Ground crews fill an aircraft's tanks through a hose nozzle that locks onto its side. The aircraft needs the fixed half of that joint: a refuelling quick-disconnect adapter with a dust cover, for the standard 2.5 inch three-lug nozzle (MS24484 / ISO 45). It must carry the nozzle and the drag of its hose, open when the nozzle's own valve pushes in, and shut by itself when the nozzle leaves.

It is screwed to a fuel manifold and lives there in fuel, rain and grit, from −54 to +71 °C. No loose fastener may sit in the fuel stream, and mechanics must be able to strip the valve by hand once the adapter is off. The cover must keep spray and grit out. It stays tethered, either to an M6 screw up to 200 mm away or to the adapter itself.

The need is 2,000 a year. The maker machines and assembles fuel fittings, and has no furnace for hardening steel.

| Item | Target or limit |
|---|---|
| Nozzle side (standard, nominal) | throat 63.5 mm; recess 76.2 mm, 19 deep; rim 88.6 mm; lugs 12.7 wide, 7 thick, 100.5 mm over tips; three index slots 6.35 wide, 7.5 deep |
| Manifold | 115 mm outside; six M5 screws on 104.8 mm; bore 89 mm for 10 mm, then 100 mm; 105 mm deep |
| Nozzle valve's stroke | up to 33 mm |
| Fuel pressure | 380 kPa; proof 760 kPa |
| Bending from hose | 100 N·m |
| Flow | 1,100 L/min below 7 m/s; peaks of 2,270 L/min |
| Force to hold valve open | 180 N at most |
| Fuel trapped at the joint face | 1 mL at most |
| Outside the manifold, tether aside | 180 mm circle; 35 mm outboard |
| Cover pull-off at 20 °C | 70 N at most |
| Pull on tether | 10 N |
| Mass | 0.7 kg at most |

The designer's answer:

**What the lugs and the valve carry**

Fuel at 380 kPa on the 76.2 mm recess pushes the nozzle off with 0.38 × π × 38.1² = 1,730 N, or 580 N a lug. The hose's 100 N·m, taken at 47.3 mm radius, adds 2 × 100 / (3 × 0.0473) = 1,410 N to the worst lug. I size each lug for 2,000 N.

With the port shut, pressure pushes the valve onto its seat with 0.38 × π × 35.1² = 1,470 N, and twice that at proof. With the port open, the jet pushes the other way. At 2,270 L/min it runs at 11.9 m/s through the throat and presses with 800 × 0.0378 × 11.9 = 360 N, which I design for.

**One body from the screws to the lugs**

The load runs from lug through neck and ring to the screws, so these are one piece. Cutting it from 132 mm bar would start with about 3.7 kg of steel, for an adapter limited to 0.7 kg. It is investment cast instead.

The recess and the neck's outside leave a wall of only 1.8 mm. A sloping gusset therefore ties each lug to the neck. At the lug's root, counting only the 6.5 mm wide flat land, bending is 2,000 × 3 / (6.5 × 7² / 6) = 113 MPa. Around the neck I estimate up to 275 MPa, and 360 at one sharp corner of the rim, still to be tested. Cast 316 yields at about 205 MPa and loses. The flange is 17-4 PH stainless, solution treated and aged to H1100 at the foundry before any cut, since the maker has no furnace.

**A valve for a straight push**

A hinged flap is the alternative. A 33 mm push at its centre, some 37 mm from the hinge, turns it only about 42 degrees and leaves little passage on the hinge's side. A poppet moves square to the nozzle's valve and opens a passage all round.

The poppet lifts 37.2 mm to a metal stop, beyond the nozzle's 33 mm. Its plug fills the throat with its face flush with the sealing face. Only the gap round the plug holds fuel, about 0.4 mL.

A three-ribbed stem runs in the guide's 12.5 mm bore with 0.2 mm of play, over 15 mm when shut. Stem play lets the face stray 0.7 mm and the guide's play in its chamber adds 0.55. The plug's 30 degree lead, its side clearance and the throat's chamfer together catch 1.7 mm, so the poppet finds its way home.

**Metal carries the thrust, rubber seals**

If rubber took the thrust, proof pressure would decide its squeeze. Here an aluminium shoulder lands on the flat seat over a band 0.55 mm wide, at 26 MPa under proof pressure. It leaves the nitrile lip bent by 0.35 mm. The lip leans outward, so fuel pressure presses it down harder.

The disc is 4.1 mm thick in its dish. As a plate held at the shoulder, it sees 1.24 × 0.76 × 32.3² / 4.1² = about 58 MPa at proof. That allows cast A356 aluminium, heat treated, at about a third of steel's weight.

**Holding the guide without a screw**

Three arms carry the stem's bore and the stops above the throat. Screws or a retaining ring would put loose fasteners in the fuel. Instead, three feet hook under tabs in the flange. The guide is pushed against the spring until its 1.5 mm toes pass under the tabs, then twisted and let go. It rises, and each tab sits in a notch between toe and heel. The feet have about 2.6 mm of travel before they meet the chamber's cone. Opening the valve only pulls the feet harder against the tabs.

The guide is cast 316. At one and a half times the jet load I estimate 173 MPa against 205, to be proved by a pull test.

**The spring's room**

The spring has 2.4 mm wire of 301 stainless, 31 mm outside diameter and six active turns. At 70 GPa its rate is 70,000 × 2.4⁴ / (8 × 28.6³ × 6) = 2.07 N/mm. From 85 mm free it gives 53 N shut at 59.2 mm and 130 N open at 22 mm. Stress at full opening is 1.12 × 8 × 130 × 28.6 / (π × 2.4³) = about 770 MPa, so the spring is preset. Eight turns are solid at 19.2 mm, which leaves 2.8 mm.

**Sealing to the manifold**

A flat gasket's squeeze would depend on screw torque. An 88.57 × 2.62 mm O-ring lies in a groove 2 mm deep, so it is squeezed 24 percent once the metal faces meet. The groove is 3.8 mm wide and the ring fills 71 percent of it, leaving room to swell in fuel. An 88.9 mm spigot centres the adapter.

**A cover that stretches over the lugs**

A rigid cap that locks on the lugs must be lined up by gloved hands and needs a catch against vibration. A soft TPU cup goes on at any angle. Its bead catches 1.25 mm behind the lug tips, and its brim gives fingers a hold.

A folded steel tab on the brim takes a wire lanyard. The end plate at the far end fits the M6 screw, or a wire hook in the flange's edge where there is no such screw.

**Making and buying**

At 2,000 a year the wax dies for flange, guide and poppet are justified. They ask for even walls and blended roots. Only fitting faces are cut: the flange is turned from both ends, milled and drilled; the guide's bore is reamed; the poppet's ribs, plug and shoulder are turned to run true to each other, and it is then hard anodised. The seal is compression moulded onto the poppet, and the cover injection moulded. The spring is coiled, its ends are closed and ground, and it is pressed solid to preset it. Tab and end plate are laser cut, and the hook is bent from wire. O-ring, rivet, coated rope and swage sleeves are bought.

**Order of assembly**

Poppet with its bonded seal, spring, then guide: push, twist, release, and check that all three feet have risen. The O-ring follows, held by petroleum jelly. The hook's straight pin goes through the flange and is bent over. The tab is riveted to the cover, the rope threaded and its sleeves swaged, and the cover snapped on.

**Check against the brief**

- **Nozzle side:** at nominal sizes; gauge against the standard's limits before a nozzle is coupled.
- **Manifold:** met. The open stem reaches 91.7 mm inboard of 105. The hook stands beside the manifold and has to lean outward.
- **Stroke:** met, 37.2 mm.
- **Pressure and hose bending:** to be tested. The 17-4 PH also needs a toughness check at −54 °C and a corrosion test.
- **Flow:** 1,100 L/min runs at 5.8 m/s in the throat, the narrowest place; met. The peak load on the guide is to be tested.
- **Holding force:** met, 130 N.
- **Trapped fuel:** met, about 0.4 mL.
- **Room:** met. Nothing reaches beyond 78 mm from the axis, and the cover stands 30.5 mm outboard.
- **Cover pull-off:** to be tested; I estimate 35 to 55 N, but about 100 N at −54 °C, both without the ring that the cover still needs.
- **Spray and grit:** missed. Between the lugs a 4.7 mm gap stays open round the rim and leads to the index slots. The cover needs a ring moulded on its floor that seals in the recess, deeper than the 7.5 mm slots, and a vent shielded from spray and grit: without one, a climb of some 900 m leaves 10 kPa behind the cover, and 0.01 × π × 38.1² = 46 N may push it off. The ring's friction and the suction behind it add to the pull-off force, which must be estimated anew.
- **Tether:** reach, 260 mm from the tab, is met with the tab on the screw's side. The tab's eye lies 73.5 mm from the axis, so a screw 200 mm from the axis is then at most √(200² + 73.5²) = 213 mm away. From the far side it is some 273 mm, and the cover must be turned, which its round cup allows. The 10 N pull is to be tested: if the hook's two ends share it, its bend sees 5 × 12.7 / 0.40 = about 160 MPa, and a hard tug will bend it open.
- **No loose fastener, stripped by hand:** met; the guide needs a push of about 59 N.
- **Mass:** about 0.55 kg estimated; to be weighed.

Two trade-offs remain in the valve. Without fuel pressure the spring alone may not bring the shoulder fully down, so the lip may be squeezed less than intended; a dry leak test must settle it. And the 2.8 mm left between all the coils at the stop is tight. The nozzle's 33 mm stroke ends 4.2 mm short of the stop, but at peak flow the jet's 360 N beats the spring and can carry the disc there.

The model that follows still has the cover without its ring and vent. Both must be worked out together and drawn before release: the vent has to stay open to air at −54 °C and still shut out spray.

design.py (build123d, millimetres) builds the pieces and their assembly, and ends with product, the parts list, where each made piece names the folder of its shop programs. Its other words: bodies: what moves as one, the first standing still; joins: how the copies of a body hold; joints: a tree, each at 0 in the pose drawn; after: joints that move first; holds_by: the pair that keeps a setting, or hand, or load; stops: copies that meet at the end of a range; springs: their two ends; order: each copy with the way it comes from, and how far; show: about six seconds of the product at work; stands: false if it is held, hung or bolted down; mounted: what a wall, door or bench holds; set: formed after fitting; comes_out: pulls right out; part_of: the larger machine; in_place: wound, tied or threaded where it sits; yearly: how many are made in a year; spec: the ratings, loads, sizes and flows of such a product; lead: screwed in along its way; aside: pushed off its place meanwhile; tolerances: datums, sizes and fits that matter, by piece.

FILE: design.py
"""Pressure fuelling adapter, 2.5 inch three-lug bayonet, with dust cover and lanyard."""
from math import asin, atan2, cos, degrees, hypot, pi, radians, sin, sqrt, tan

from build123d import *


# Flange: z = 0 is the mounting face, the nozzle end points down, a lug and a tab lie on +x
RING_R, RING_T = 50.3, 6.35
BOLT_R, BOLT_D, EAR_R, EAR_FLANK = 52.4, 5.3, 6.35, 30  # six No. 10 or M5 screws on 4.125 inch
EAR_BLEND, EAR_BLEND_AT_LUG, RING_EDGE = 2.4, 6.35, 0.6
BLOCK_R, BLOCK_W, BLOCK_HOLE_R, BLOCK_HOLE_D = 65.8, 9.5, 59.4, 3.2
RELIEF_R, RELIEF_T, RELIEF_W, RELIEF_FLARE, RELIEF_RAMP = 42, 4.8, 12, 62, 65  # the ring is thinner over each lug
SPIGOT_R, SPIGOT_H, SPIGOT_LEAD = 44.45, 1.5, 0.8
GROOVE_R, GROOVE_DEPTH = 48.25, 2  # DIN 3771-5 face groove, 3.8 wide: the O-ring is squeezed and has room to swell in fuel
CHAMBER_R, CHAMBER_Z = 42.1, -2.2
TAB_R, TAB_W, TAB_Z, TAB_TOP = 37.5, 6.6, 3.3, 6.7
LEAD, TAB_LEAD = 20, 2.4  # the returning poppet slides off tabs, toes and pads at this angle; longer than a plain chamfer
PEDESTAL_W, PEDESTAL_RAMP, PAD_ANGLE, PAD_FADE = 9.4, 5, 5, 16
PAD_Z = -3.2  # 0.5 under the guide's feet while they are pushed home and twisted
SEAT_R, SEAT_Z, SEAT_STEP, SEAT_EDGE = 37.2, -6.5, 0.6, 0.3
THROAT_R, NOSE_R, FACE_Z = 31.75, 38.1, -9  # MS24484 throat, nose recess and sealing face
NECK_R, NECK_BLEND, NECK_ROOT, MOUTH_CHAMFER = 39.9, 2, 1.5, 0.8
RIM_R, RIM_Z, END_Z, RIM_EDGE = 44.3, -25.6, -28, 0.8  # MS24484 rim
LUG_W, LUG_Z, LUG_LAND, LUG_RAMP = 12.7, -21, 6.5, 25  # lugs for the MS24484 bayonet, at nominal sizes
LUG_R, LUG_CAST, LUG_EDGE = 50.25, 50.8, 0.8  # their turned and their cast tips
FLANK_STOCK, FLANK_FROM, FLANK_TO, FLANK_ROUND = 0.4, 45.2, 50.4, 1.5  # their flanks are milled, with a radius at the rim and the tip
SLOT_W, SLOT_Z, SLOT_CORNER = 6.35, -20.5, 0.5  # MS24484 index slots
BOSS_W, BOSS_Z, LEDGE_W, LEDGE_Z = 12.7, -17.7, 14.5, -20
BOSS_CORNER, BOSS_BLEND = 1.5, 2.4
GUSSET_R, GUSSET_W, GUSSET_TOP_W, GUSSET_FLANK = 42, 10, 13, 63

# Guide, in the flange's heights
HUB_R, HUB_TOP, HUB_Z, HUB_BORE = 17, 57.3, 51, 12.5
GUIDE_BOSS_R, GUIDE_BOSS_Z = 8, 36.5
POCKET_IN, POCKET_R, POCKET_DEPTH = 12.3, 15.8, 3.3  # seat of the spring
ARM_W, ARM_R, ARM_SLOPE, ARM_BLEND = 6.35, 17.3, 37, 7
FLARE_R, FLARE, FLARE_BLEND, GUIDE_EDGE = 22, 30, 3, 1.2
STEP_R, STEP_Z = 31.7, 34.2
LEG_R, LEG_IN, LEG_DRAFT, LEG_ANGLE = 41.55, 37.6, 0.3, 12
TOE_ANGLE, TOE_H, NOTCH_W, FOOT_EDGE = -9.5, 1.5, 7.2, 0.6
HEEL_RAMP = 1.4  # twisted as far as the leg and let go, the guide slides back into its notches
LOCK_PUSH, LOCK_TWIST, LOCK_RISE = 2, 20, 0.2  # the guide is pushed in and twisted under the tabs

# Poppet and its seal, in the flange's heights
DISC_R, DISC_TOP, DISC_CHAMFER = 36.6, -3, 1
DISH_R, DISH_Z, STEM_BOSS_R = 28, -4.9, 10.8
PLUG_R, PLUG_LEAD, PLUG_TAPER = 31.5, 2, 30  # finds the throat from 1.7 off centre, where stem and guide allow 1.2
SHOULDER_R, LAND_Z = 32.6, -4.6  # the shoulder lands on the seat, and sets the lip's squeeze
STEM_L, RIB_T, RIB_TIP_R, RIB_BLEND = 57.5, 1.8, 4.5, 2.5
STEM_PLAY, RIB_LEAD = 0.2, 3  # the ribs are turned parallel to run in the bore, and taper only at the tip
RIB_R, STEM_TIP = (HUB_BORE - STEM_PLAY) / 2, DISC_TOP + STEM_L
SEAL_R, SEAL_T, LIP_R, LIP_TIP, LIP_LEAN, LIP_SQUEEZE = 36.2, 0.8, 35.1, 0.4, 0.9, 0.35  # fuel presses the lip on the seat
LIFT = STEP_Z - DISC_TOP

SPRING_OD, SPRING_WIRE, SPRING_COILS = 31, 2.4, 6
SPRING_FITTED = HUB_Z + POCKET_DEPTH - DISH_Z
SPRING_FREE = 85  # once preset; about 53 N shut and 130 N open
ORING_ID, ORING_CORD = 88.57, 2.62  # AS568-153, lightly stretched on the spigot
WORKING_BAR, LUG_NEWTONS = 3.8, 2000  # a lug takes a third of the pressure's thrust, and 100 N m from the hose
JET_NEWTONS = 360  # 2,270 L/min against the open poppet, which the guide's three steps share

# Dust cover, in the flange's heights
BRIM_R, BRIM_Z, BRIM_T, BRIM_EDGE = 64.7, -17.5, 3.7, 0.3
MOUTH_R, ENTRY_R, ENTRY_Z = 51.2, 50.3, -18  # from here the lugs ride a lead of 25 degrees
SNAP_R, SNAP_Z = 49, -20.8  # the bead catches 1.25 behind the lugs, and 0.85 at 71 C
CUP_R, CUP_Z, CUP_WALL, CUP_CORNER, CUP_FILLET = 49.85, -22.4, 2.5, 3.3, 0.8  # the cup is stretched over the lugs' tips, so it has no play when hot
DRAFT, COVER_OFF = 1, 30

# Cover tab, rivet, lanyard and end plate
STRAP_T, STRAP_W, STRAP_CORNER, STRAP_FROM = 0.8, 7.9, 1, 54.8
FOLD_AT, FOLD_R, STRAP_SLANT = 71.5, 1.3, 12
RIVET_AT, RIVET_D, RIVET_HOLE = 59.6, 2.5, 2.8
RIVET_L, RIVET_BORE, RIVET_HEAD, RIVET_ROLL = 7, 1.7, (5, 1), (4, 0.6)  # 1.7 of its hollow end is rolled over; across and high
ROPE_D, SLEEVE_L, SLEEVE_WALL, STRAND = 1.6, 6.35, 0.4, 0.85
COVER_EYE, PLATE_EYE = (5, 18.5), (3.7, 25)  # radius, and its centre's distance from the sleeve
PLATE_T, PLATE_R, PLATE_TIP_R, PLATE_L = 1.2, 8.3, 3.9, 17
PLATE_HOLE_D, ROPE_HOLE_D, ROPE_HOLE_AT = 6.4, 2.2, 13.2

# Hook: feed, turn about the wire, bend and radius, from the pin's tip to the crook's
HOOK_WIRE, HOOK_BACK, HOOK_FRONT = 1.6, 7, 11.6
HOOK_MOVES = [(19.5, 0, 147, 2.4), (HOOK_BACK + HOOK_FRONT, -12, 180, 2.5), (7.8, 180, 90, 2.4), (2.6, -90, 180, 2.4), (4.5, 0, 0, 0)]

CAST_FILLET = 0.6
THIRDS, ON_BASE = (0, 120, 240), (Align.CENTER, Align.CENTER, Align.MIN)

FLOOR_Z = END_Z - CUP_WALL
BODY = Location((0, 0, -FLOOR_Z), (0, 0, -45))
PLATE_AT = Location((-100.4, 78, 68)) * Rot(0, 0, -15) * Rot(90, 0, 5)
COVER_EYE_R, COVER_EYE_TURN, PLATE_EYE_TURN = 73.5, 18, 86
ROPE_RUN, ROPE_RISE, ROPE_BEND = 11, 14.5, 7
BIGHT_L, BIGHT_LEAN, BIGHT_SLOPE = 86, 2.5, 35  # the slack of a lanyard that reaches 260 mm


def wire_path(start, moves):
    """Centre line of a bent wire that starts along the plane's x and bends toward its y."""
    point, heading, toward, edges = start.origin, start.x_dir, start.y_dir, []
    for feed, turn, angle, radius in moves:
        edges.append(Edge.make_line(point, point + heading * feed))
        point, toward = point + heading * feed, toward.rotate(Axis((0, 0, 0), heading), turn)
        if angle:
            centre, axis = point + toward * radius, Axis((0, 0, 0), heading.cross(toward))
            arc = [centre - toward.rotate(axis, a) * radius for a in (0, angle / 2, angle)]
            edges.append(Edge.make_three_point_arc(*arc))
            point, heading, toward = arc[2], heading.rotate(axis, angle), toward.rotate(axis, angle)
    return Wire(edges)


def radius_of(shape):
    return hypot(shape.center().X, shape.center().Y)


def on_round(edges, radius):
    """The edges that lie wholly on a cylinder about z."""
    return edges.filter_by(lambda e: all(abs(hypot((e @ t).X, (e @ t).Y) - radius) < 0.01 for t in (0, 0.3, 1)))


def on_level(shapes, axis, height):
    return shapes.filter_by_position(axis, height - 0.01, height + 0.01)


def ring_outline():
    """The ring with its six ears and the hook's block."""
    flank, reach = radians(EAR_FLANK), 2 * EAR_R
    tangent = Vector(BOLT_R + EAR_R * sin(flank), EAR_R * cos(flank))
    root = tangent + Vector(-cos(flank), sin(flank)) * reach
    with BuildSketch() as outline:
        Circle(RING_R)
        with PolarLocations(0, 6, 30):
            Polygon((root.X, -root.Y), (tangent.X, -tangent.Y), tangent, root, align=None)
        with PolarLocations(BOLT_R, 6, 30):
            Circle(EAR_R)
        Rectangle(BLOCK_W, BLOCK_R, align=(Align.CENTER, Align.MAX))
        for blend, low, high in ((EAR_BLEND_AT_LUG, 10, 30), (EAR_BLEND, 30, 50)):  # degrees from the nearest lug
            roots = outline.vertices().filter_by(lambda v: abs(radius_of(v) - RING_R) < 0.01)
            fillet(roots.filter_by(lambda v: low < abs((degrees(atan2(v.Y, v.X)) + 60) % 120 - 60) < high), blend)
    return outline.sketch


def neck_blank():
    """The neck with its rim, which rises over each slot and behind each lug."""
    with BuildPart() as neck:
        for start, width, top in ((60, BOSS_W, BOSS_Z), (0, LEDGE_W, LEDGE_Z)):
            with BuildSketch(*[Plane.YZ.rotated((0, 0, start + a)).offset(THROAT_R) for a in THIRDS]) as boss:
                with Locations((0, END_Z)):
                    Rectangle(width, top - END_Z, align=(Align.CENTER, Align.MIN))
                    Rectangle(2 * width, RIM_Z - END_Z, align=(Align.CENTER, Align.MIN))
                fillet(boss.vertices().group_by(Axis.Y)[2], BOSS_CORNER)
                fillet(boss.vertices().group_by(Axis.Y)[1].sort_by(Axis.X)[1:3], BOSS_BLEND)
            extrude(amount=RIM_R - THROAT_R)
        with Locations((0, 0, END_Z)):
            Cylinder(RIM_R, -END_Z, align=ON_BASE, mode=Mode.INTERSECT)
            Cylinder(RIM_R, RIM_Z - END_Z, align=ON_BASE)
            Cylinder(NECK_R, -END_Z, align=ON_BASE)
        fillet(on_round(neck.edges(), NECK_R).filter_by_position(Axis.Z, RIM_Z - 0.1, BOSS_Z + 0.1), NECK_BLEND)
        fillet(on_round(neck.edges(), RIM_R).filter_by(lambda e: e.bounding_box().min.Z > RIM_Z - 0.1), RIM_EDGE)
    return neck.part


def gusset_blank():
    """The sloping gusset that ties a lug to the neck."""
    back, foot, ledge = NOSE_R - 2, RIM_R - RIM_EDGE, LEDGE_Z - 0.1
    with BuildPart() as gusset:
        for z, width in ((RIM_Z, GUSSET_W), (-RELIEF_T, GUSSET_TOP_W)):
            with BuildSketch(Plane.XY.offset(z)):
                with Locations(((back + foot) / 2, 0)):
                    Trapezoid(width + foot - back, foot - back, GUSSET_FLANK, rotation=-90)
        loft()
        with BuildSketch(Plane.XZ) as side:
            Polygon((back, RIM_Z), (RIM_R, RIM_Z), (RIM_R, ledge), (GUSSET_R, ledge), (NECK_R - 0.5, -RELIEF_T), (back, -RELIEF_T), align=None)
            fillet(side.vertices().group_by(Axis.Y)[1].sort_by(Axis.X)[0], NECK_BLEND)
        extrude(amount=GUSSET_TOP_W, both=True, mode=Mode.INTERSECT)
        flanks = gusset.faces().sort_by(Axis.Y)
        fillet([e for f in (flanks[0], flanks[-1]) for e in f.edges() if e.center().X > NECK_R and e.center().Z > ledge], BOSS_CORNER)
    return gusset.part


def lug_blank():
    """A bayonet lug with its ramp and land, as wide as it is cast."""
    half, knee, gusset = LUG_W / 2 + FLANK_STOCK, LUG_W / 2 - LUG_LAND, gusset_blank()
    with BuildPart() as lug:
        with BuildSketch(Plane.YZ.offset(NECK_R)):
            Polygon((-half, END_Z), (half, END_Z), (half, LUG_Z), (knee, LUG_Z), (-half, LUG_Z - (half + knee) * tan(radians(LUG_RAMP))), align=None)
        extrude(amount=LUG_CAST - NECK_R)
        fillet(lug.edges().group_by(Axis.X)[-1], LUG_EDGE)
        add(gusset)
    return lug.part


def tab_blank():
    """A tab on its pedestal, and the pad below it, whose sides fade into the chamber's cone."""
    outer, root, lean = SPIGOT_R - SPIGOT_LEAD, SEAT_Z + SEAT_STEP, tan(radians(LEAD))
    crest, sunk = (TAB_R, PAD_Z), ((TAB_R + LEG_R) / 2, (root + PAD_Z) / 2)
    with BuildPart() as tab:
        with BuildSketch(Plane.YZ.offset(TAB_R)):
            with Locations((0, (SPIGOT_H + TAB_Z) / 2)):
                Trapezoid(PEDESTAL_W + 2 * PEDESTAL_RAMP, TAB_Z - SPIGOT_H, degrees(atan2(TAB_Z - SPIGOT_H, PEDESTAL_RAMP)))
        extrude(amount=SPIGOT_R - TAB_R)
        Cylinder(CHAMBER_R, 2 * TAB_TOP, mode=Mode.SUBTRACT)
        with BuildSketch(Plane.XZ):
            Polygon((TAB_R, TAB_Z), (SPIGOT_R, TAB_Z), (SPIGOT_R, TAB_TOP), (TAB_R + TAB_LEAD * lean, TAB_TOP),
                    (TAB_R, TAB_TOP - TAB_LEAD), align=None)
        extrude(amount=TAB_W / 2, both=True)
        Cylinder(outer, 3 * TAB_TOP, mode=Mode.INTERSECT)
        for angle, corner in ((-PAD_FADE, sunk), (-PAD_ANGLE, crest), (PAD_ANGLE, crest), (PAD_FADE, sunk)):
            with BuildSketch(Plane.XZ.rotated((0, 0, angle))):
                Polygon((TAB_R, root), (LEG_R, root), (LEG_R, PAD_Z), corner, align=None)
        loft(ruled=True)
        with Locations((0, 0, root)):
            Cone(SEAT_R, SEAT_R - root * lean, -root, align=ON_BASE, mode=Mode.SUBTRACT)
    return tab.part


def flange_blank():
    """The flange's outside, before it is hollowed."""
    neck, lug, outline = neck_blank(), lug_blank(), ring_outline()
    with BuildPart() as flange:
        extrude(outline, amount=-RING_T)
        fillet(flange.edges().group_by(Axis.Z)[0], RING_EDGE)
        with BuildSketch(Plane.XY.offset(-RING_T)), PolarLocations(RELIEF_R, 3):
            reach = 2 * EAR_R
            wide = RELIEF_W / 2 + reach * tan(radians(RELIEF_FLARE))
            Polygon((0, -RELIEF_W / 2), (reach, -wide), (reach, wide), (0, RELIEF_W / 2), align=None)
        extrude(amount=RING_T - RELIEF_T, taper=RELIEF_RAMP, mode=Mode.SUBTRACT)
        add(neck)
        fillet(on_level(on_round(flange.edges(), NECK_R), Axis.Z, -RING_T), NECK_ROOT)
        with PolarLocations(0, 3):
            add(lug)
        fillet(on_round(flange.edges(), NECK_R).filter_by(lambda e: e.bounding_box().size.Z > RING_T), NECK_ROOT)  # beside the gussets
        with BuildSketch(Plane.XZ):  # spigot
            Polygon((0, 0), (SPIGOT_R, 0), (SPIGOT_R, SPIGOT_H - SPIGOT_LEAD), (SPIGOT_R - SPIGOT_LEAD, SPIGOT_H), (0, SPIGOT_H), align=None)
        revolve()
    return flange.part


def make_flange():
    blank, tab = flange_blank(), tab_blank()
    with BuildPart() as flange:
        add(blank)
        with BuildSketch(Plane.XZ):  # chamber, seat, throat and nose recess; O-ring groove; tips of the lugs
            Polygon((0, END_Z), (NOSE_R + MOUTH_CHAMFER, END_Z), (NOSE_R, END_Z + MOUTH_CHAMFER), (NOSE_R, FACE_Z), (THROAT_R, FACE_Z),
                    (THROAT_R, SEAT_Z - SEAT_EDGE), (THROAT_R + SEAT_EDGE, SEAT_Z), (SEAT_R, SEAT_Z), (SEAT_R, SEAT_Z + SEAT_STEP),
                    (CHAMBER_R, CHAMBER_Z), (CHAMBER_R, SPIGOT_H), (0, SPIGOT_H), align=None)
            with Locations((SPIGOT_R, 0)):
                Rectangle(GROOVE_R - SPIGOT_R, GROOVE_DEPTH, align=(Align.MIN, Align.MAX))
            Polygon((LUG_R - LUG_EDGE, END_Z), (BOLT_R, END_Z), (BOLT_R, LUG_Z), (LUG_R - LUG_EDGE, LUG_Z), (LUG_R, LUG_Z - LUG_EDGE),
                    (LUG_R, END_Z + LUG_EDGE), align=None)
        revolve(mode=Mode.SUBTRACT)
        with PolarLocations(0, 3):
            add(tab)
        with BuildSketch(Plane.XY.offset(END_Z)):  # flanks and corners of the lugs
            with PolarLocations(FLANK_FROM - FLANK_ROUND, 3), GridLocations(0, LUG_W + 2 * FLANK_ROUND, 1, 2):
                SlotOverall(LUG_W, 2 * FLANK_ROUND, align=(Align.MIN, Align.CENTER))
            with PolarLocations(FLANK_TO, 3):
                Rectangle(2 * FLANK_ROUND, LUG_W + FLANK_ROUND)
                RectangleRounded(LUG_W, LUG_W, FLANK_ROUND, align=(Align.MAX, Align.CENTER), mode=Mode.SUBTRACT)
        extrude(amount=LEDGE_Z - END_Z, mode=Mode.SUBTRACT)
        with BuildSketch(*[Plane.YZ.rotated((0, 0, 60 + a)).offset(THROAT_R) for a in THIRDS]), Locations((0, END_Z)):
            RectangleRounded(SLOT_W, 2 * (SLOT_Z - END_Z), SLOT_CORNER)  # index slots
        extrude(amount=LUG_R - THROAT_R, mode=Mode.SUBTRACT)
        with PolarLocations(BOLT_R, 6, 30):
            Cylinder(BOLT_D / 2, 2 * RING_T + 1, mode=Mode.SUBTRACT)
        with Locations((0, -BLOCK_HOLE_R, -RING_T / 2)):
            Cylinder(BLOCK_HOLE_D / 2, BLOCK_W + 1, rotation=(0, 90, 0), mode=Mode.SUBTRACT)
    return flange.part


def guide_room():
    """The room under the arms, with the poppet's stop, the spring's seat and the stem's bore."""
    pocket, knee = HUB_Z + POCKET_DEPTH, HUB_Z - (STEP_R - ARM_R) * tan(radians(ARM_SLOPE))
    with BuildPart() as room:
        with BuildSketch(Plane.XZ) as section:
            Polygon((0, 0), (LEG_IN, 0), (LEG_IN, TAB_Z + TOE_H), (LEG_IN - LEG_DRAFT, STEP_Z), (STEP_R, STEP_Z), (STEP_R, knee),
                    (ARM_R, HUB_Z), (POCKET_R, HUB_Z), (POCKET_R, pocket), (POCKET_IN, pocket), (POCKET_IN, HUB_Z), (GUIDE_BOSS_R, HUB_Z),
                    (GUIDE_BOSS_R, GUIDE_BOSS_Z), (HUB_BORE / 2, GUIDE_BOSS_Z), (HUB_BORE / 2, HUB_TOP), (0, HUB_TOP), align=None)
            fillet(on_level(section.vertices(), Axis.Y, pocket), CAST_FILLET)
            fillet(on_level(section.vertices(), Axis.Y, HUB_Z).sort_by(Axis.X)[0], GUIDE_EDGE)
        revolve()
    return room.part


def make_guide():
    slope, half, room = tan(radians(ARM_SLOPE)), ARM_W / 2, guide_room()
    outer, top, notch = LEG_R - 0.1, TAB_Z + TOE_H, NOTCH_W / 2
    with BuildPart() as foot:
        with BuildSketch(Plane.XZ.rotated((0, 0, TOE_ANGLE))):
            Polygon((LEG_IN, 0), (outer, 0), (outer, top - FOOT_EDGE), (outer - FOOT_EDGE, top),
                    (LEG_IN + TOE_H * tan(radians(LEAD)), top), (LEG_IN, TAB_Z), align=None)
        revolve(revolution_arc=LEG_ANGLE - TOE_ANGLE)
        with BuildSketch(Plane.YZ):
            Polygon((-notch, TAB_Z), (notch, TAB_Z), (notch + HEEL_RAMP, top), (-notch, top), align=None)
        extrude(amount=LEG_R, mode=Mode.SUBTRACT)
    with BuildPart() as guide:
        with BuildSketch() as plan:  # hub and three flared arms with round ends
            Circle(HUB_R)
            flare = (FLARE_R - HUB_R / 2) * tan(radians(FLARE)) + half
            with PolarLocations(0, 3, LEG_ANGLE):
                SlotCenterPoint(((LEG_R - half) / 2, 0), (LEG_R - half, 0), ARM_W)
                Polygon((HUB_R / 2, -flare), (FLARE_R, -half), (FLARE_R, half), (HUB_R / 2, flare), align=None)
            fillet(plan.vertices().filter_by(lambda v: radius_of(v) < STEP_R), FLARE_BLEND)
        extrude(amount=HUB_TOP + 1)
        with BuildSketch(Plane.XZ) as crown:
            Polygon((0, 0), (SPIGOT_R, 0), (SPIGOT_R, HUB_TOP - (SPIGOT_R - ARM_R) * slope), (ARM_R, HUB_TOP), (0, HUB_TOP), align=None)
            fillet(crown.vertices().group_by(Axis.Y)[-1].sort_by(Axis.X)[-1], ARM_BLEND)
        revolve(mode=Mode.INTERSECT)
        sides = guide.faces().filter_by(lambda f: abs(f.normal_at().Z) < 0.01)
        fillet(sides.edges().filter_by(lambda e: e.bounding_box().min.Z > 1), GUIDE_EDGE)
        add(room, mode=Mode.SUBTRACT)
        with PolarLocations(0, 3):
            add(foot.part)
    return guide.part


def stem_blank(stock=0):
    """The three ribs, with so much stock on their edges."""
    with BuildPart() as stem:
        with BuildSketch(Plane.XY.offset(DISC_TOP)) as ribs:
            with PolarLocations(0, 3):
                Rectangle(STEM_BOSS_R, RIB_T, align=(Align.MIN, Align.CENTER))
            fillet(ribs.vertices().filter_by(lambda v: radius_of(v) < RIB_T), RIB_BLEND)
        extrude(amount=STEM_L)
        with BuildSketch(Plane.XZ):
            Polygon((0, DISC_TOP), (RIB_R + stock, DISC_TOP), (RIB_R + stock, STEM_TIP - RIB_LEAD), (RIB_TIP_R + stock, STEM_TIP), (0, STEM_TIP), align=None)
        revolve(mode=Mode.INTERSECT)
    return stem.part

def make_poppet():
    stem, face_r = stem_blank(), PLUG_R - PLUG_LEAD * tan(radians(PLUG_TAPER))
    with BuildPart() as poppet:
        add(stem)
        with BuildSketch(Plane.XZ) as disc:
            Polygon((0, FACE_Z), (face_r, FACE_Z), (PLUG_R, FACE_Z + PLUG_LEAD), (PLUG_R, SEAT_Z), (SHOULDER_R, SEAT_Z),
                    (SHOULDER_R, LAND_Z), (DISC_R, LAND_Z),
                    (DISC_R, DISC_TOP - DISC_CHAMFER), (DISC_R - DISC_CHAMFER, DISC_TOP), (DISH_R, DISC_TOP), (DISH_R - 0.2, DISH_Z),
                    (STEM_BOSS_R + 0.2, DISH_Z), (STEM_BOSS_R, DISC_TOP), (0, DISC_TOP), align=None)
            fillet(on_level(disc.vertices(), Axis.Y, DISH_Z), CAST_FILLET)
        revolve()
        fillet(on_level(poppet.edges(), Axis.Z, DISC_TOP).filter_by(lambda e: radius_of(e) < GUIDE_BOSS_R), CAST_FILLET)
    return poppet.part


def make_seal():
    face, tip = LAND_Z - SEAL_T, SEAT_Z - LIP_SQUEEZE
    with BuildPart() as seal:
        with BuildSketch(Plane.XZ) as section:
            Polygon((SHOULDER_R, LAND_Z), (SHOULDER_R, face - LIP_TIP), (LIP_R - LIP_TIP, tip), (LIP_R, tip), (LIP_R - LIP_LEAN, face),
                    (SEAL_R, face), (SEAL_R, LAND_Z), align=None)
            fillet(on_level(section.vertices(), Axis.Y, face).sort_by(Axis.X)[0], LIP_TIP)
        revolve()
    return seal.part


def make_spring():
    with BuildPart() as spring:
        with BuildSketch():
            Circle(SPRING_OD / 2)
            Circle(SPRING_OD / 2 - SPRING_WIRE, mode=Mode.SUBTRACT)
        extrude(amount=SPRING_FITTED)
    return spring.part


def make_packing():
    with BuildPart() as packing:
        Torus((ORING_ID + ORING_CORD) / 2, ORING_CORD / 2)
    return packing.part


def hook_blank():
    """Start and moves of the hook before it is fitted, when its pin still lies in line with the long side."""
    (pin, _, angle, radius), (side, *loop) = HOOK_MOVES[:2]
    back, tail = wire_path(Plane.XY, HOOK_MOVES).edges()[2], pin + radians(angle) * radius
    return Plane(back @ 0 - (back % 0) * tail, x_dir=back % 0, z_dir=(0, 0, 1)), [(tail + side, *loop), *HOOK_MOVES[2:]]


def make_hook(start=Plane.XY, moves=HOOK_MOVES):
    path = wire_path(start, moves)
    with BuildPart() as hook:
        with BuildSketch(Plane(path @ 0, z_dir=path % 0)):
            Circle(HOOK_WIRE / 2)
        sweep(path=path)
    return hook.part


def hook_place():
    """The hook's long side lies in the block's cross hole, and its loop stands upright."""
    back, bend = wire_path(Plane.XY, HOOK_MOVES).edges()[2:4]
    own = Plane(back @ 0, x_dir=back % 0, z_dir=bend @ 1 - bend @ 0)
    return BODY * Pos(-HOOK_BACK, -BLOCK_HOLE_R, -RING_T / 2) * own.location.inverse()


def make_cover():
    under, outer, lean = BRIM_Z - BRIM_T, CUP_R + CUP_WALL, tan(radians(DRAFT))
    with BuildPart() as cover:
        with BuildSketch(Plane.XZ) as section:
            Polygon((0, FLOOR_Z), (outer, FLOOR_Z), (outer + (under - FLOOR_Z) * lean, under), (BRIM_R - BRIM_T * lean, under), (BRIM_R, BRIM_Z),
                    (MOUTH_R, BRIM_Z), (ENTRY_R, ENTRY_Z), (SNAP_R, SNAP_Z), (CUP_R, CUP_Z), (CUP_R - (CUP_Z - END_Z) * lean, END_Z),
                    (0, END_Z), align=None)
            fillet(section.vertices().group_by(Axis.Y)[0].sort_by(Axis.X)[-1], CUP_CORNER)
            fillet(section.vertices().sort_by(Axis.X)[-2:], BRIM_EDGE)
            fillet(on_level(section.vertices(), Axis.Y, END_Z).sort_by(Axis.X)[-1], CUP_FILLET)
            fillet(on_level(section.vertices(), Axis.Y, under).sort_by(Axis.X)[0], CUP_FILLET)
        revolve()
        with Locations((-RIVET_AT, 0, BRIM_Z)):
            Hole(RIVET_HOLE / 2, BRIM_T)
    return cover.part


def strap_moves():
    """The cover tab's middle line: top leg, fold, slant, and the leg under the brim."""
    radius, slant = FOLD_R + STRAP_T / 2, radians(STRAP_SLANT)
    run = (BRIM_T + STRAP_T - 2 * radius) / sin(slant)
    return [(FOLD_AT - STRAP_FROM, 0, 180 - STRAP_SLANT, radius), (run, 0, STRAP_SLANT, radius), (FOLD_AT - run * cos(slant) - STRAP_FROM, 0, 0, 0)]


def make_strap():
    start = Plane((-STRAP_FROM, 0, BRIM_Z + STRAP_T / 2), x_dir=(-1, 0, 0), z_dir=(0, -1, 0))
    with BuildPart() as strap:
        with BuildSketch(Plane.YZ.shift_origin((0, 0, start.origin.Z)).offset(-STRAP_FROM)):
            Rectangle(STRAP_W, STRAP_T)
        sweep(path=wire_path(start, strap_moves()))
        fillet(strap.edges().filter_by(Axis.Z).group_by(Axis.X)[-1], STRAP_CORNER)
        with Locations((-RIVET_AT, 0, BRIM_Z)):
            Hole(RIVET_HOLE / 2)
    return strap.part


def make_rivet():
    """A semi-tubular rivet, as set."""
    grip, (head_d, head_h), (roll_d, roll_h) = BRIM_T + 2 * STRAP_T, RIVET_HEAD, RIVET_ROLL
    with BuildPart() as rivet:
        Cylinder(head_d / 2, head_h, align=ON_BASE)
        fillet(rivet.edges().sort_by(Axis.Z)[-1], head_h / 2)
        with Locations((0, 0, -grip - roll_h)):
            Cylinder(RIVET_D / 2, grip + roll_h, align=ON_BASE)
            Cylinder(roll_d / 2, roll_h, align=ON_BASE)
            Cylinder(RIVET_BORE / 2, RIVET_L - grip, align=ON_BASE, mode=Mode.SUBTRACT)
        fillet(rivet.edges().group_by(Axis.Z)[0], STRAP_T / 2)
    return rivet.part


def plate_flank():
    """Where the end plate's straight side leaves its large and its small round."""
    lean = (PLATE_R - PLATE_TIP_R) / PLATE_L
    normal = Vector(sqrt(1 - lean ** 2), -lean)
    return normal * PLATE_R, normal * PLATE_TIP_R - Vector(0, PLATE_L)


def make_plate():
    head, tip = plate_flank()
    with BuildPart() as plate:
        with BuildSketch():
            Polygon((-tip.X, tip.Y), tip, head, (-head.X, head.Y), align=None)
            Circle(PLATE_R)
            with Locations((0, -PLATE_L)):
                Circle(PLATE_TIP_R)
            Circle(PLATE_HOLE_D / 2, mode=Mode.SUBTRACT)
            with Locations((0, -ROPE_HOLE_AT)):
                Circle(ROPE_HOLE_D / 2, mode=Mode.SUBTRACT)
        extrude(amount=PLATE_T)
    return plate.part


def make_sleeve():
    with BuildPart() as sleeve:
        with BuildSketch(Plane.YZ):
            with Locations((-STRAND, 0), (STRAND, 0)):
                Circle(ROPE_D / 2 + SLEEVE_WALL)
                Circle(ROPE_D / 2, mode=Mode.SUBTRACT)
        extrude(amount=SLEEVE_L / 2, both=True)
    return sleeve.part


def sleeve_places():
    """Each sleeve's x points into its eye."""
    at_cover = BODY * Pos(-COVER_EYE_R, 0, BRIM_Z - FOLD_R) * Rot(0, 0, COVER_EYE_TURN) * Pos(-COVER_EYE[1], 0)
    at_plate = PLATE_AT * Pos(0, -ROPE_HOLE_AT, PLATE_T / 2) * Rot(0, 0, PLATE_EYE_TURN) * Rot(90, 0, 0) * Pos(-sum(PLATE_EYE), 0)
    return at_cover, at_plate


def eye_path(place, radius, length, kink=3):
    """The rope from its sleeve round an eye and back into the sleeve."""
    along, across = length - SLEEVE_L / 2, STRAND + kink
    spread = degrees(asin((radius + kink) / hypot(along, across)) - atan2(across, along))
    side = sqrt(along ** 2 + across ** 2 - (radius + kink) ** 2)
    moves = [(SLEEVE_L, 180, spread, kink), (side, 180, 180 + 2 * spread, radius), (side, 180, spread, kink), (SLEEVE_L, 0, 0, 0)]
    return wire_path(Plane(place * Pos(-SLEEVE_L / 2, -STRAND)), moves)


def make_lanyard():
    a, b = (eye_path(place, *eye) for place, eye in zip(sleeve_places(), (COVER_EYE, PLATE_EYE)))
    low, high = a @ 0 - (a % 0) * ROPE_RUN, b @ 0 - (b % 0) * ROPE_RISE
    bight = Vector(BIGHT_LEAN, -BIGHT_L).rotate(Axis.X, -BIGHT_SLOPE)
    run = FilletPolyline(a @ 0, low, low + bight, high + bight, high, b @ 0, radius=ROPE_BEND)
    path = Wire([*a.edges(), *run.edges(), *b.edges()])
    with BuildPart() as lanyard:
        with BuildSketch(Plane(path @ 0, z_dir=path % 0)):
            Circle(ROPE_D / 2)
        sweep(path=path)
    return lanyard.part


if __name__ == "__main__":
    sleeve = make_sleeve()
    assembly = Compound(children=[
        BODY * make_flange(),  # Flange-1
        BODY * make_guide(),  # Guide-1
        BODY * make_poppet(),  # Poppet-1
        BODY * make_seal(),  # Poppet seal-1
        BODY * Pos(0, 0, DISH_Z) * make_spring(),  # Spring-1
        BODY * Pos(0, 0, ORING_CORD / 2 - GROOVE_DEPTH) * make_packing(),  # Packing-1
        hook_place() * make_hook(),  # Hook-1
        BODY * make_cover(),  # Dust cover-1
        BODY * make_strap(),  # Cover tab-1
        BODY * Pos(-RIVET_AT, 0, BRIM_Z + STRAP_T) * make_rivet(),  # Rivet-1
        Location() * make_lanyard(),  # Lanyard-1
        *[place * sleeve for place in sleeve_places()],  # Sleeve
        PLATE_AT * make_plate(),  # End plate-1
    ])


def placed(x, y, z):
    """A point of the flange, in the product's frame."""
    return list((BODY * Pos(x, y, z)).position)


def turned(angle, x, y, z):
    """A point of the flange, turned about its axis."""
    return list(Vector(x, y, z).rotate(Axis.Z, angle))


UP, DOWN = [0, 0, 1], [0, 0, -1]
product = {
    "name": "Aircraft pressure fuelling adapter",
    "yearly": 2000,
    "pieces": {
        "Flange": {"folder": "flange", "material": "stainless steel 17-4 PH", "finish": "stainless steel"},  # cast, aged to H1100 at the foundry
        "Guide": {"folder": "guide", "material": "stainless steel 316", "finish": "stainless steel"},
        "Poppet": {"folder": "poppet", "material": "aluminium A356", "finish": "aluminium"},  # T6, hard anodised
        "Poppet seal": {"folder": "seal", "material": "rubber NBR", "finish": "black rubber"},  # a low-temperature compound, as is the packing
        "Spring": {"folder": "spring", "material": "stainless spring steel 301", "finish": "stainless steel"},
        "Packing": {"bought": f"ORING {ORING_ID}x{ORING_CORD}", "material": "rubber NBR", "finish": "black rubber"},
        "Hook": {"folder": "hook", "material": "stainless steel 304", "finish": "stainless steel", "set": True},
        "Dust cover": {"folder": "cover", "material": "TPU", "finish": "#4a4d52 plastic"},  # a polyether grade of 75 Shore A that stays flexible at -54 C
        "Cover tab": {"folder": "cover_tab", "material": "stainless steel 304", "finish": "stainless steel"},
        "Rivet": {"bought": f"semi-tubular pan head rivet {RIVET_D} x {RIVET_L}", "material": "stainless steel 304", "finish": "stainless steel", "set": True},
        "Lanyard": {"bought": "stainless wire rope 0.8 mm 7x7, nylon coated to 1.6 mm", "material": "stainless steel 304", "finish": "stainless steel", "grams": 1.5},
        "Sleeve": {"bought": "oval swage sleeve for 0.8 mm (1/32 inch) wire rope", "material": "copper", "finish": "copper"},
        "End plate": {"folder": "end_plate", "material": "stainless steel 304", "finish": "stainless steel"},
    },
    "bodies": {"flange": ["Flange-1"], "poppet": ["Poppet-1", "Poppet seal-1"],
               "cover": ["Dust cover-1", "Cover tab-1", "Rivet-1", "Lanyard-1", "Sleeve-1", "Sleeve-2", "End plate-1"]},
    "joins": [
        ["Poppet seal-1", "Poppet-1", "overmould"],
        ["Packing-1", "Flange-1", "rests"],  # petroleum jelly keeps it in its groove until the manifold shuts it in
        ["Dust cover-1", "Flange-1", "snap"],
        ["Hook-1", "Flange-1", "linked"],
        ["Rivet-1", "Cover tab-1", "stake"],
        ["Lanyard-1", "Cover tab-1", "linked"],
        ["Lanyard-1", "End plate-1", "linked"],
        ["Sleeve-1", "Lanyard-1", "crimp"],
        ["Sleeve-2", "Lanyard-1", "crimp"],
    ],
    "joints": [{"name": "lift", "type": "slide", "on": "flange", "moves": "poppet", "at": placed(0, 0, HUB_Z), "axis": UP, "range": [0, LIFT],
                "after": {"uncover": COVER_OFF}},
               {"name": "uncover", "type": "slide", "on": "flange", "moves": "cover", "at": placed(0, 0, END_Z), "axis": DOWN, "range": [0, COVER_OFF],
                "comes_out": True, "holds_by": ["Dust cover-1", "Flange-1"]}],
    "stops": [{"joint": "lift", "at": 0, "between": ["Poppet-1", "Flange-1"]}, {"joint": "lift", "at": LIFT, "between": ["Poppet-1", "Guide-1"]}],
    "springs": [{"copy": "Spring-1", "from": ["flange", placed(0, 0, HUB_Z + POCKET_DEPTH)], "to": ["poppet", placed(0, 0, DISH_Z)]}],
    "order": [
        {"put": ["Flange-1"]},
        {"group": "poppet", "steps": [{"put": ["Poppet-1"]}, {"put": ["Poppet seal-1"], "from": DOWN, "travel": 10}]},  # moulded on
        {"put": ["@poppet"], "from": UP, "travel": 20},
        {"put": ["Spring-1"], "from": UP, "travel": 65},
        {"put": ["Guide-1"], "path": [[0, 0, LOCK_RISE], [0, 0, 62]], "lead": LOCK_RISE * 360 / LOCK_TWIST, "at": [0, 0, 0],
         "aside": {name: [0, 0, LOCK_PUSH] for name in ("Flange-1", "Poppet-1", "Poppet seal-1", "Spring-1")}},
        {"put": ["Packing-1"], "from": UP, "travel": 65},
        {"put": ["Hook-1"], "from": [1, -1, 0], "travel": 45},
        {"group": "cover", "steps": [
            {"put": ["Dust cover-1"]},
            {"put": ["Cover tab-1"], "from": [-1, 1, 0], "travel": 15},
            {"put": ["Rivet-1"], "from": UP, "travel": 12},
            {"put": ["End plate-1", "Sleeve-1", "Sleeve-2"], "from": UP, "travel": 30},  # held while the rope is threaded, then swaged
            {"put": ["Lanyard-1"], "in_place": "threaded"}]},
        {"put": ["@cover"], "from": DOWN, "travel": 15},
    ],
    "show": [{"move": {"uncover": COVER_OFF}, "seconds": 1.2}, {"move": {"lift": LIFT}, "seconds": 2},
             {"move": {"lift": 0}, "seconds": 1.6}, {"move": {"uncover": 0}, "seconds": 1.2}],
    "tolerances": {
        "Flange": {
            "general": "ISO 2768-mK", "datums": [[0, LIP_R, FACE_Z], [NOSE_R, 0, LUG_Z]],
            "features": [
                {"at": [NOSE_R, 0, LUG_Z], "size": "H9"}, {"at": [0, LIP_R, FACE_Z], "place": 0.05, "ra": 0.8},
                *[{"at": turned(a, LUG_R - 2, LUG_LAND / 2, LUG_Z), "place": 0.05} for a in THIRDS],
                *[{"at": turned(a, LUG_R - 2, side * LUG_W / 2, END_Z + 2), "place": 0.05} for a in THIRDS for side in (-1, 1)],
                *[{"at": turned(a + 60, RIM_R - 2, side * SLOT_W / 2, END_Z + 2), "place": 0.05} for a in THIRDS for side in (-1, 1)],
                {"at": [LUG_R, 0, RIM_Z], "size": "h10"}, {"at": [THROAT_R, 0, FACE_Z + 1], "size": "H9"},
                {"at": [0, LIP_R, SEAT_Z], "place": 0.05, "ra": 0.8},
                {"at": [0, GROOVE_R + 1, 0], "place": 0.05}, {"at": [0, GROOVE_R - 1, -GROOVE_DEPTH], "place": 0.05, "ra": 0.8},
                {"at": [0, SPIGOT_R, -1], "size": "h9"},
                *[{"at": turned(a, 0, BOLT_R, -1), "d": BOLT_D, "position": 0.15} for a in range(0, 360, 60)]]},
        "Poppet": {
            "general": "ISO 2768-mK", "datums": [[SHOULDER_R - 0.4, 0, SEAT_Z], [RIB_R, 0, STEP_Z]],
            "features": [{"at": [RIB_R, 0, STEP_Z], "size": "h9", "ra": 0.8}, {"at": [PLUG_R, 0, SEAT_Z - 0.2], "size": "h9", "position": 0.05},
                         {"at": [LIP_R, 0, LAND_Z], "place": 0.05}]},
        "Guide": {"general": "ISO 2768-mK", "features": [{"at": [HUB_BORE / 2, 0, HUB_Z], "size": "H8", "ra": 0.8}]}},
    "stands": False, "mounted": ["Flange-1"], "part_of": "aircraft fuel manifold",
    "spec": {
        "celsius": [-54, 71],
        "mates": [["Flange-1", f"PCD {2 * BOLT_R}"]],
        "loads": [{"on": "Poppet-1", "newtons": round(WORKING_BAR / 10 * pi * LIP_R ** 2), "way": DOWN},
                  {"on": "Flange-1", "newtons": LUG_NEWTONS, "way": DOWN, "at": placed((RIM_R + LUG_R) / 2, LUG_LAND / 2, LUG_Z)},
                  {"on": "Guide-1", "newtons": JET_NEWTONS / 3, "way": UP, "at": placed(*turned(LEG_ANGLE, DISC_R - 2, 0, STEP_Z))},
                  {"in": "Flange-1", "bar": WORKING_BAR}],
        "flows": [{"of": "jet fuel", "bar": WORKING_BAR, "in": placed(0, 0, FACE_Z - 3), "out": placed(-DISH_R, 0, SPIGOT_H),
                   "open": {"lift": LIFT, "uncover": COVER_OFF}, "shut": {"lift": 0}, "bore": 56}],
    },
}
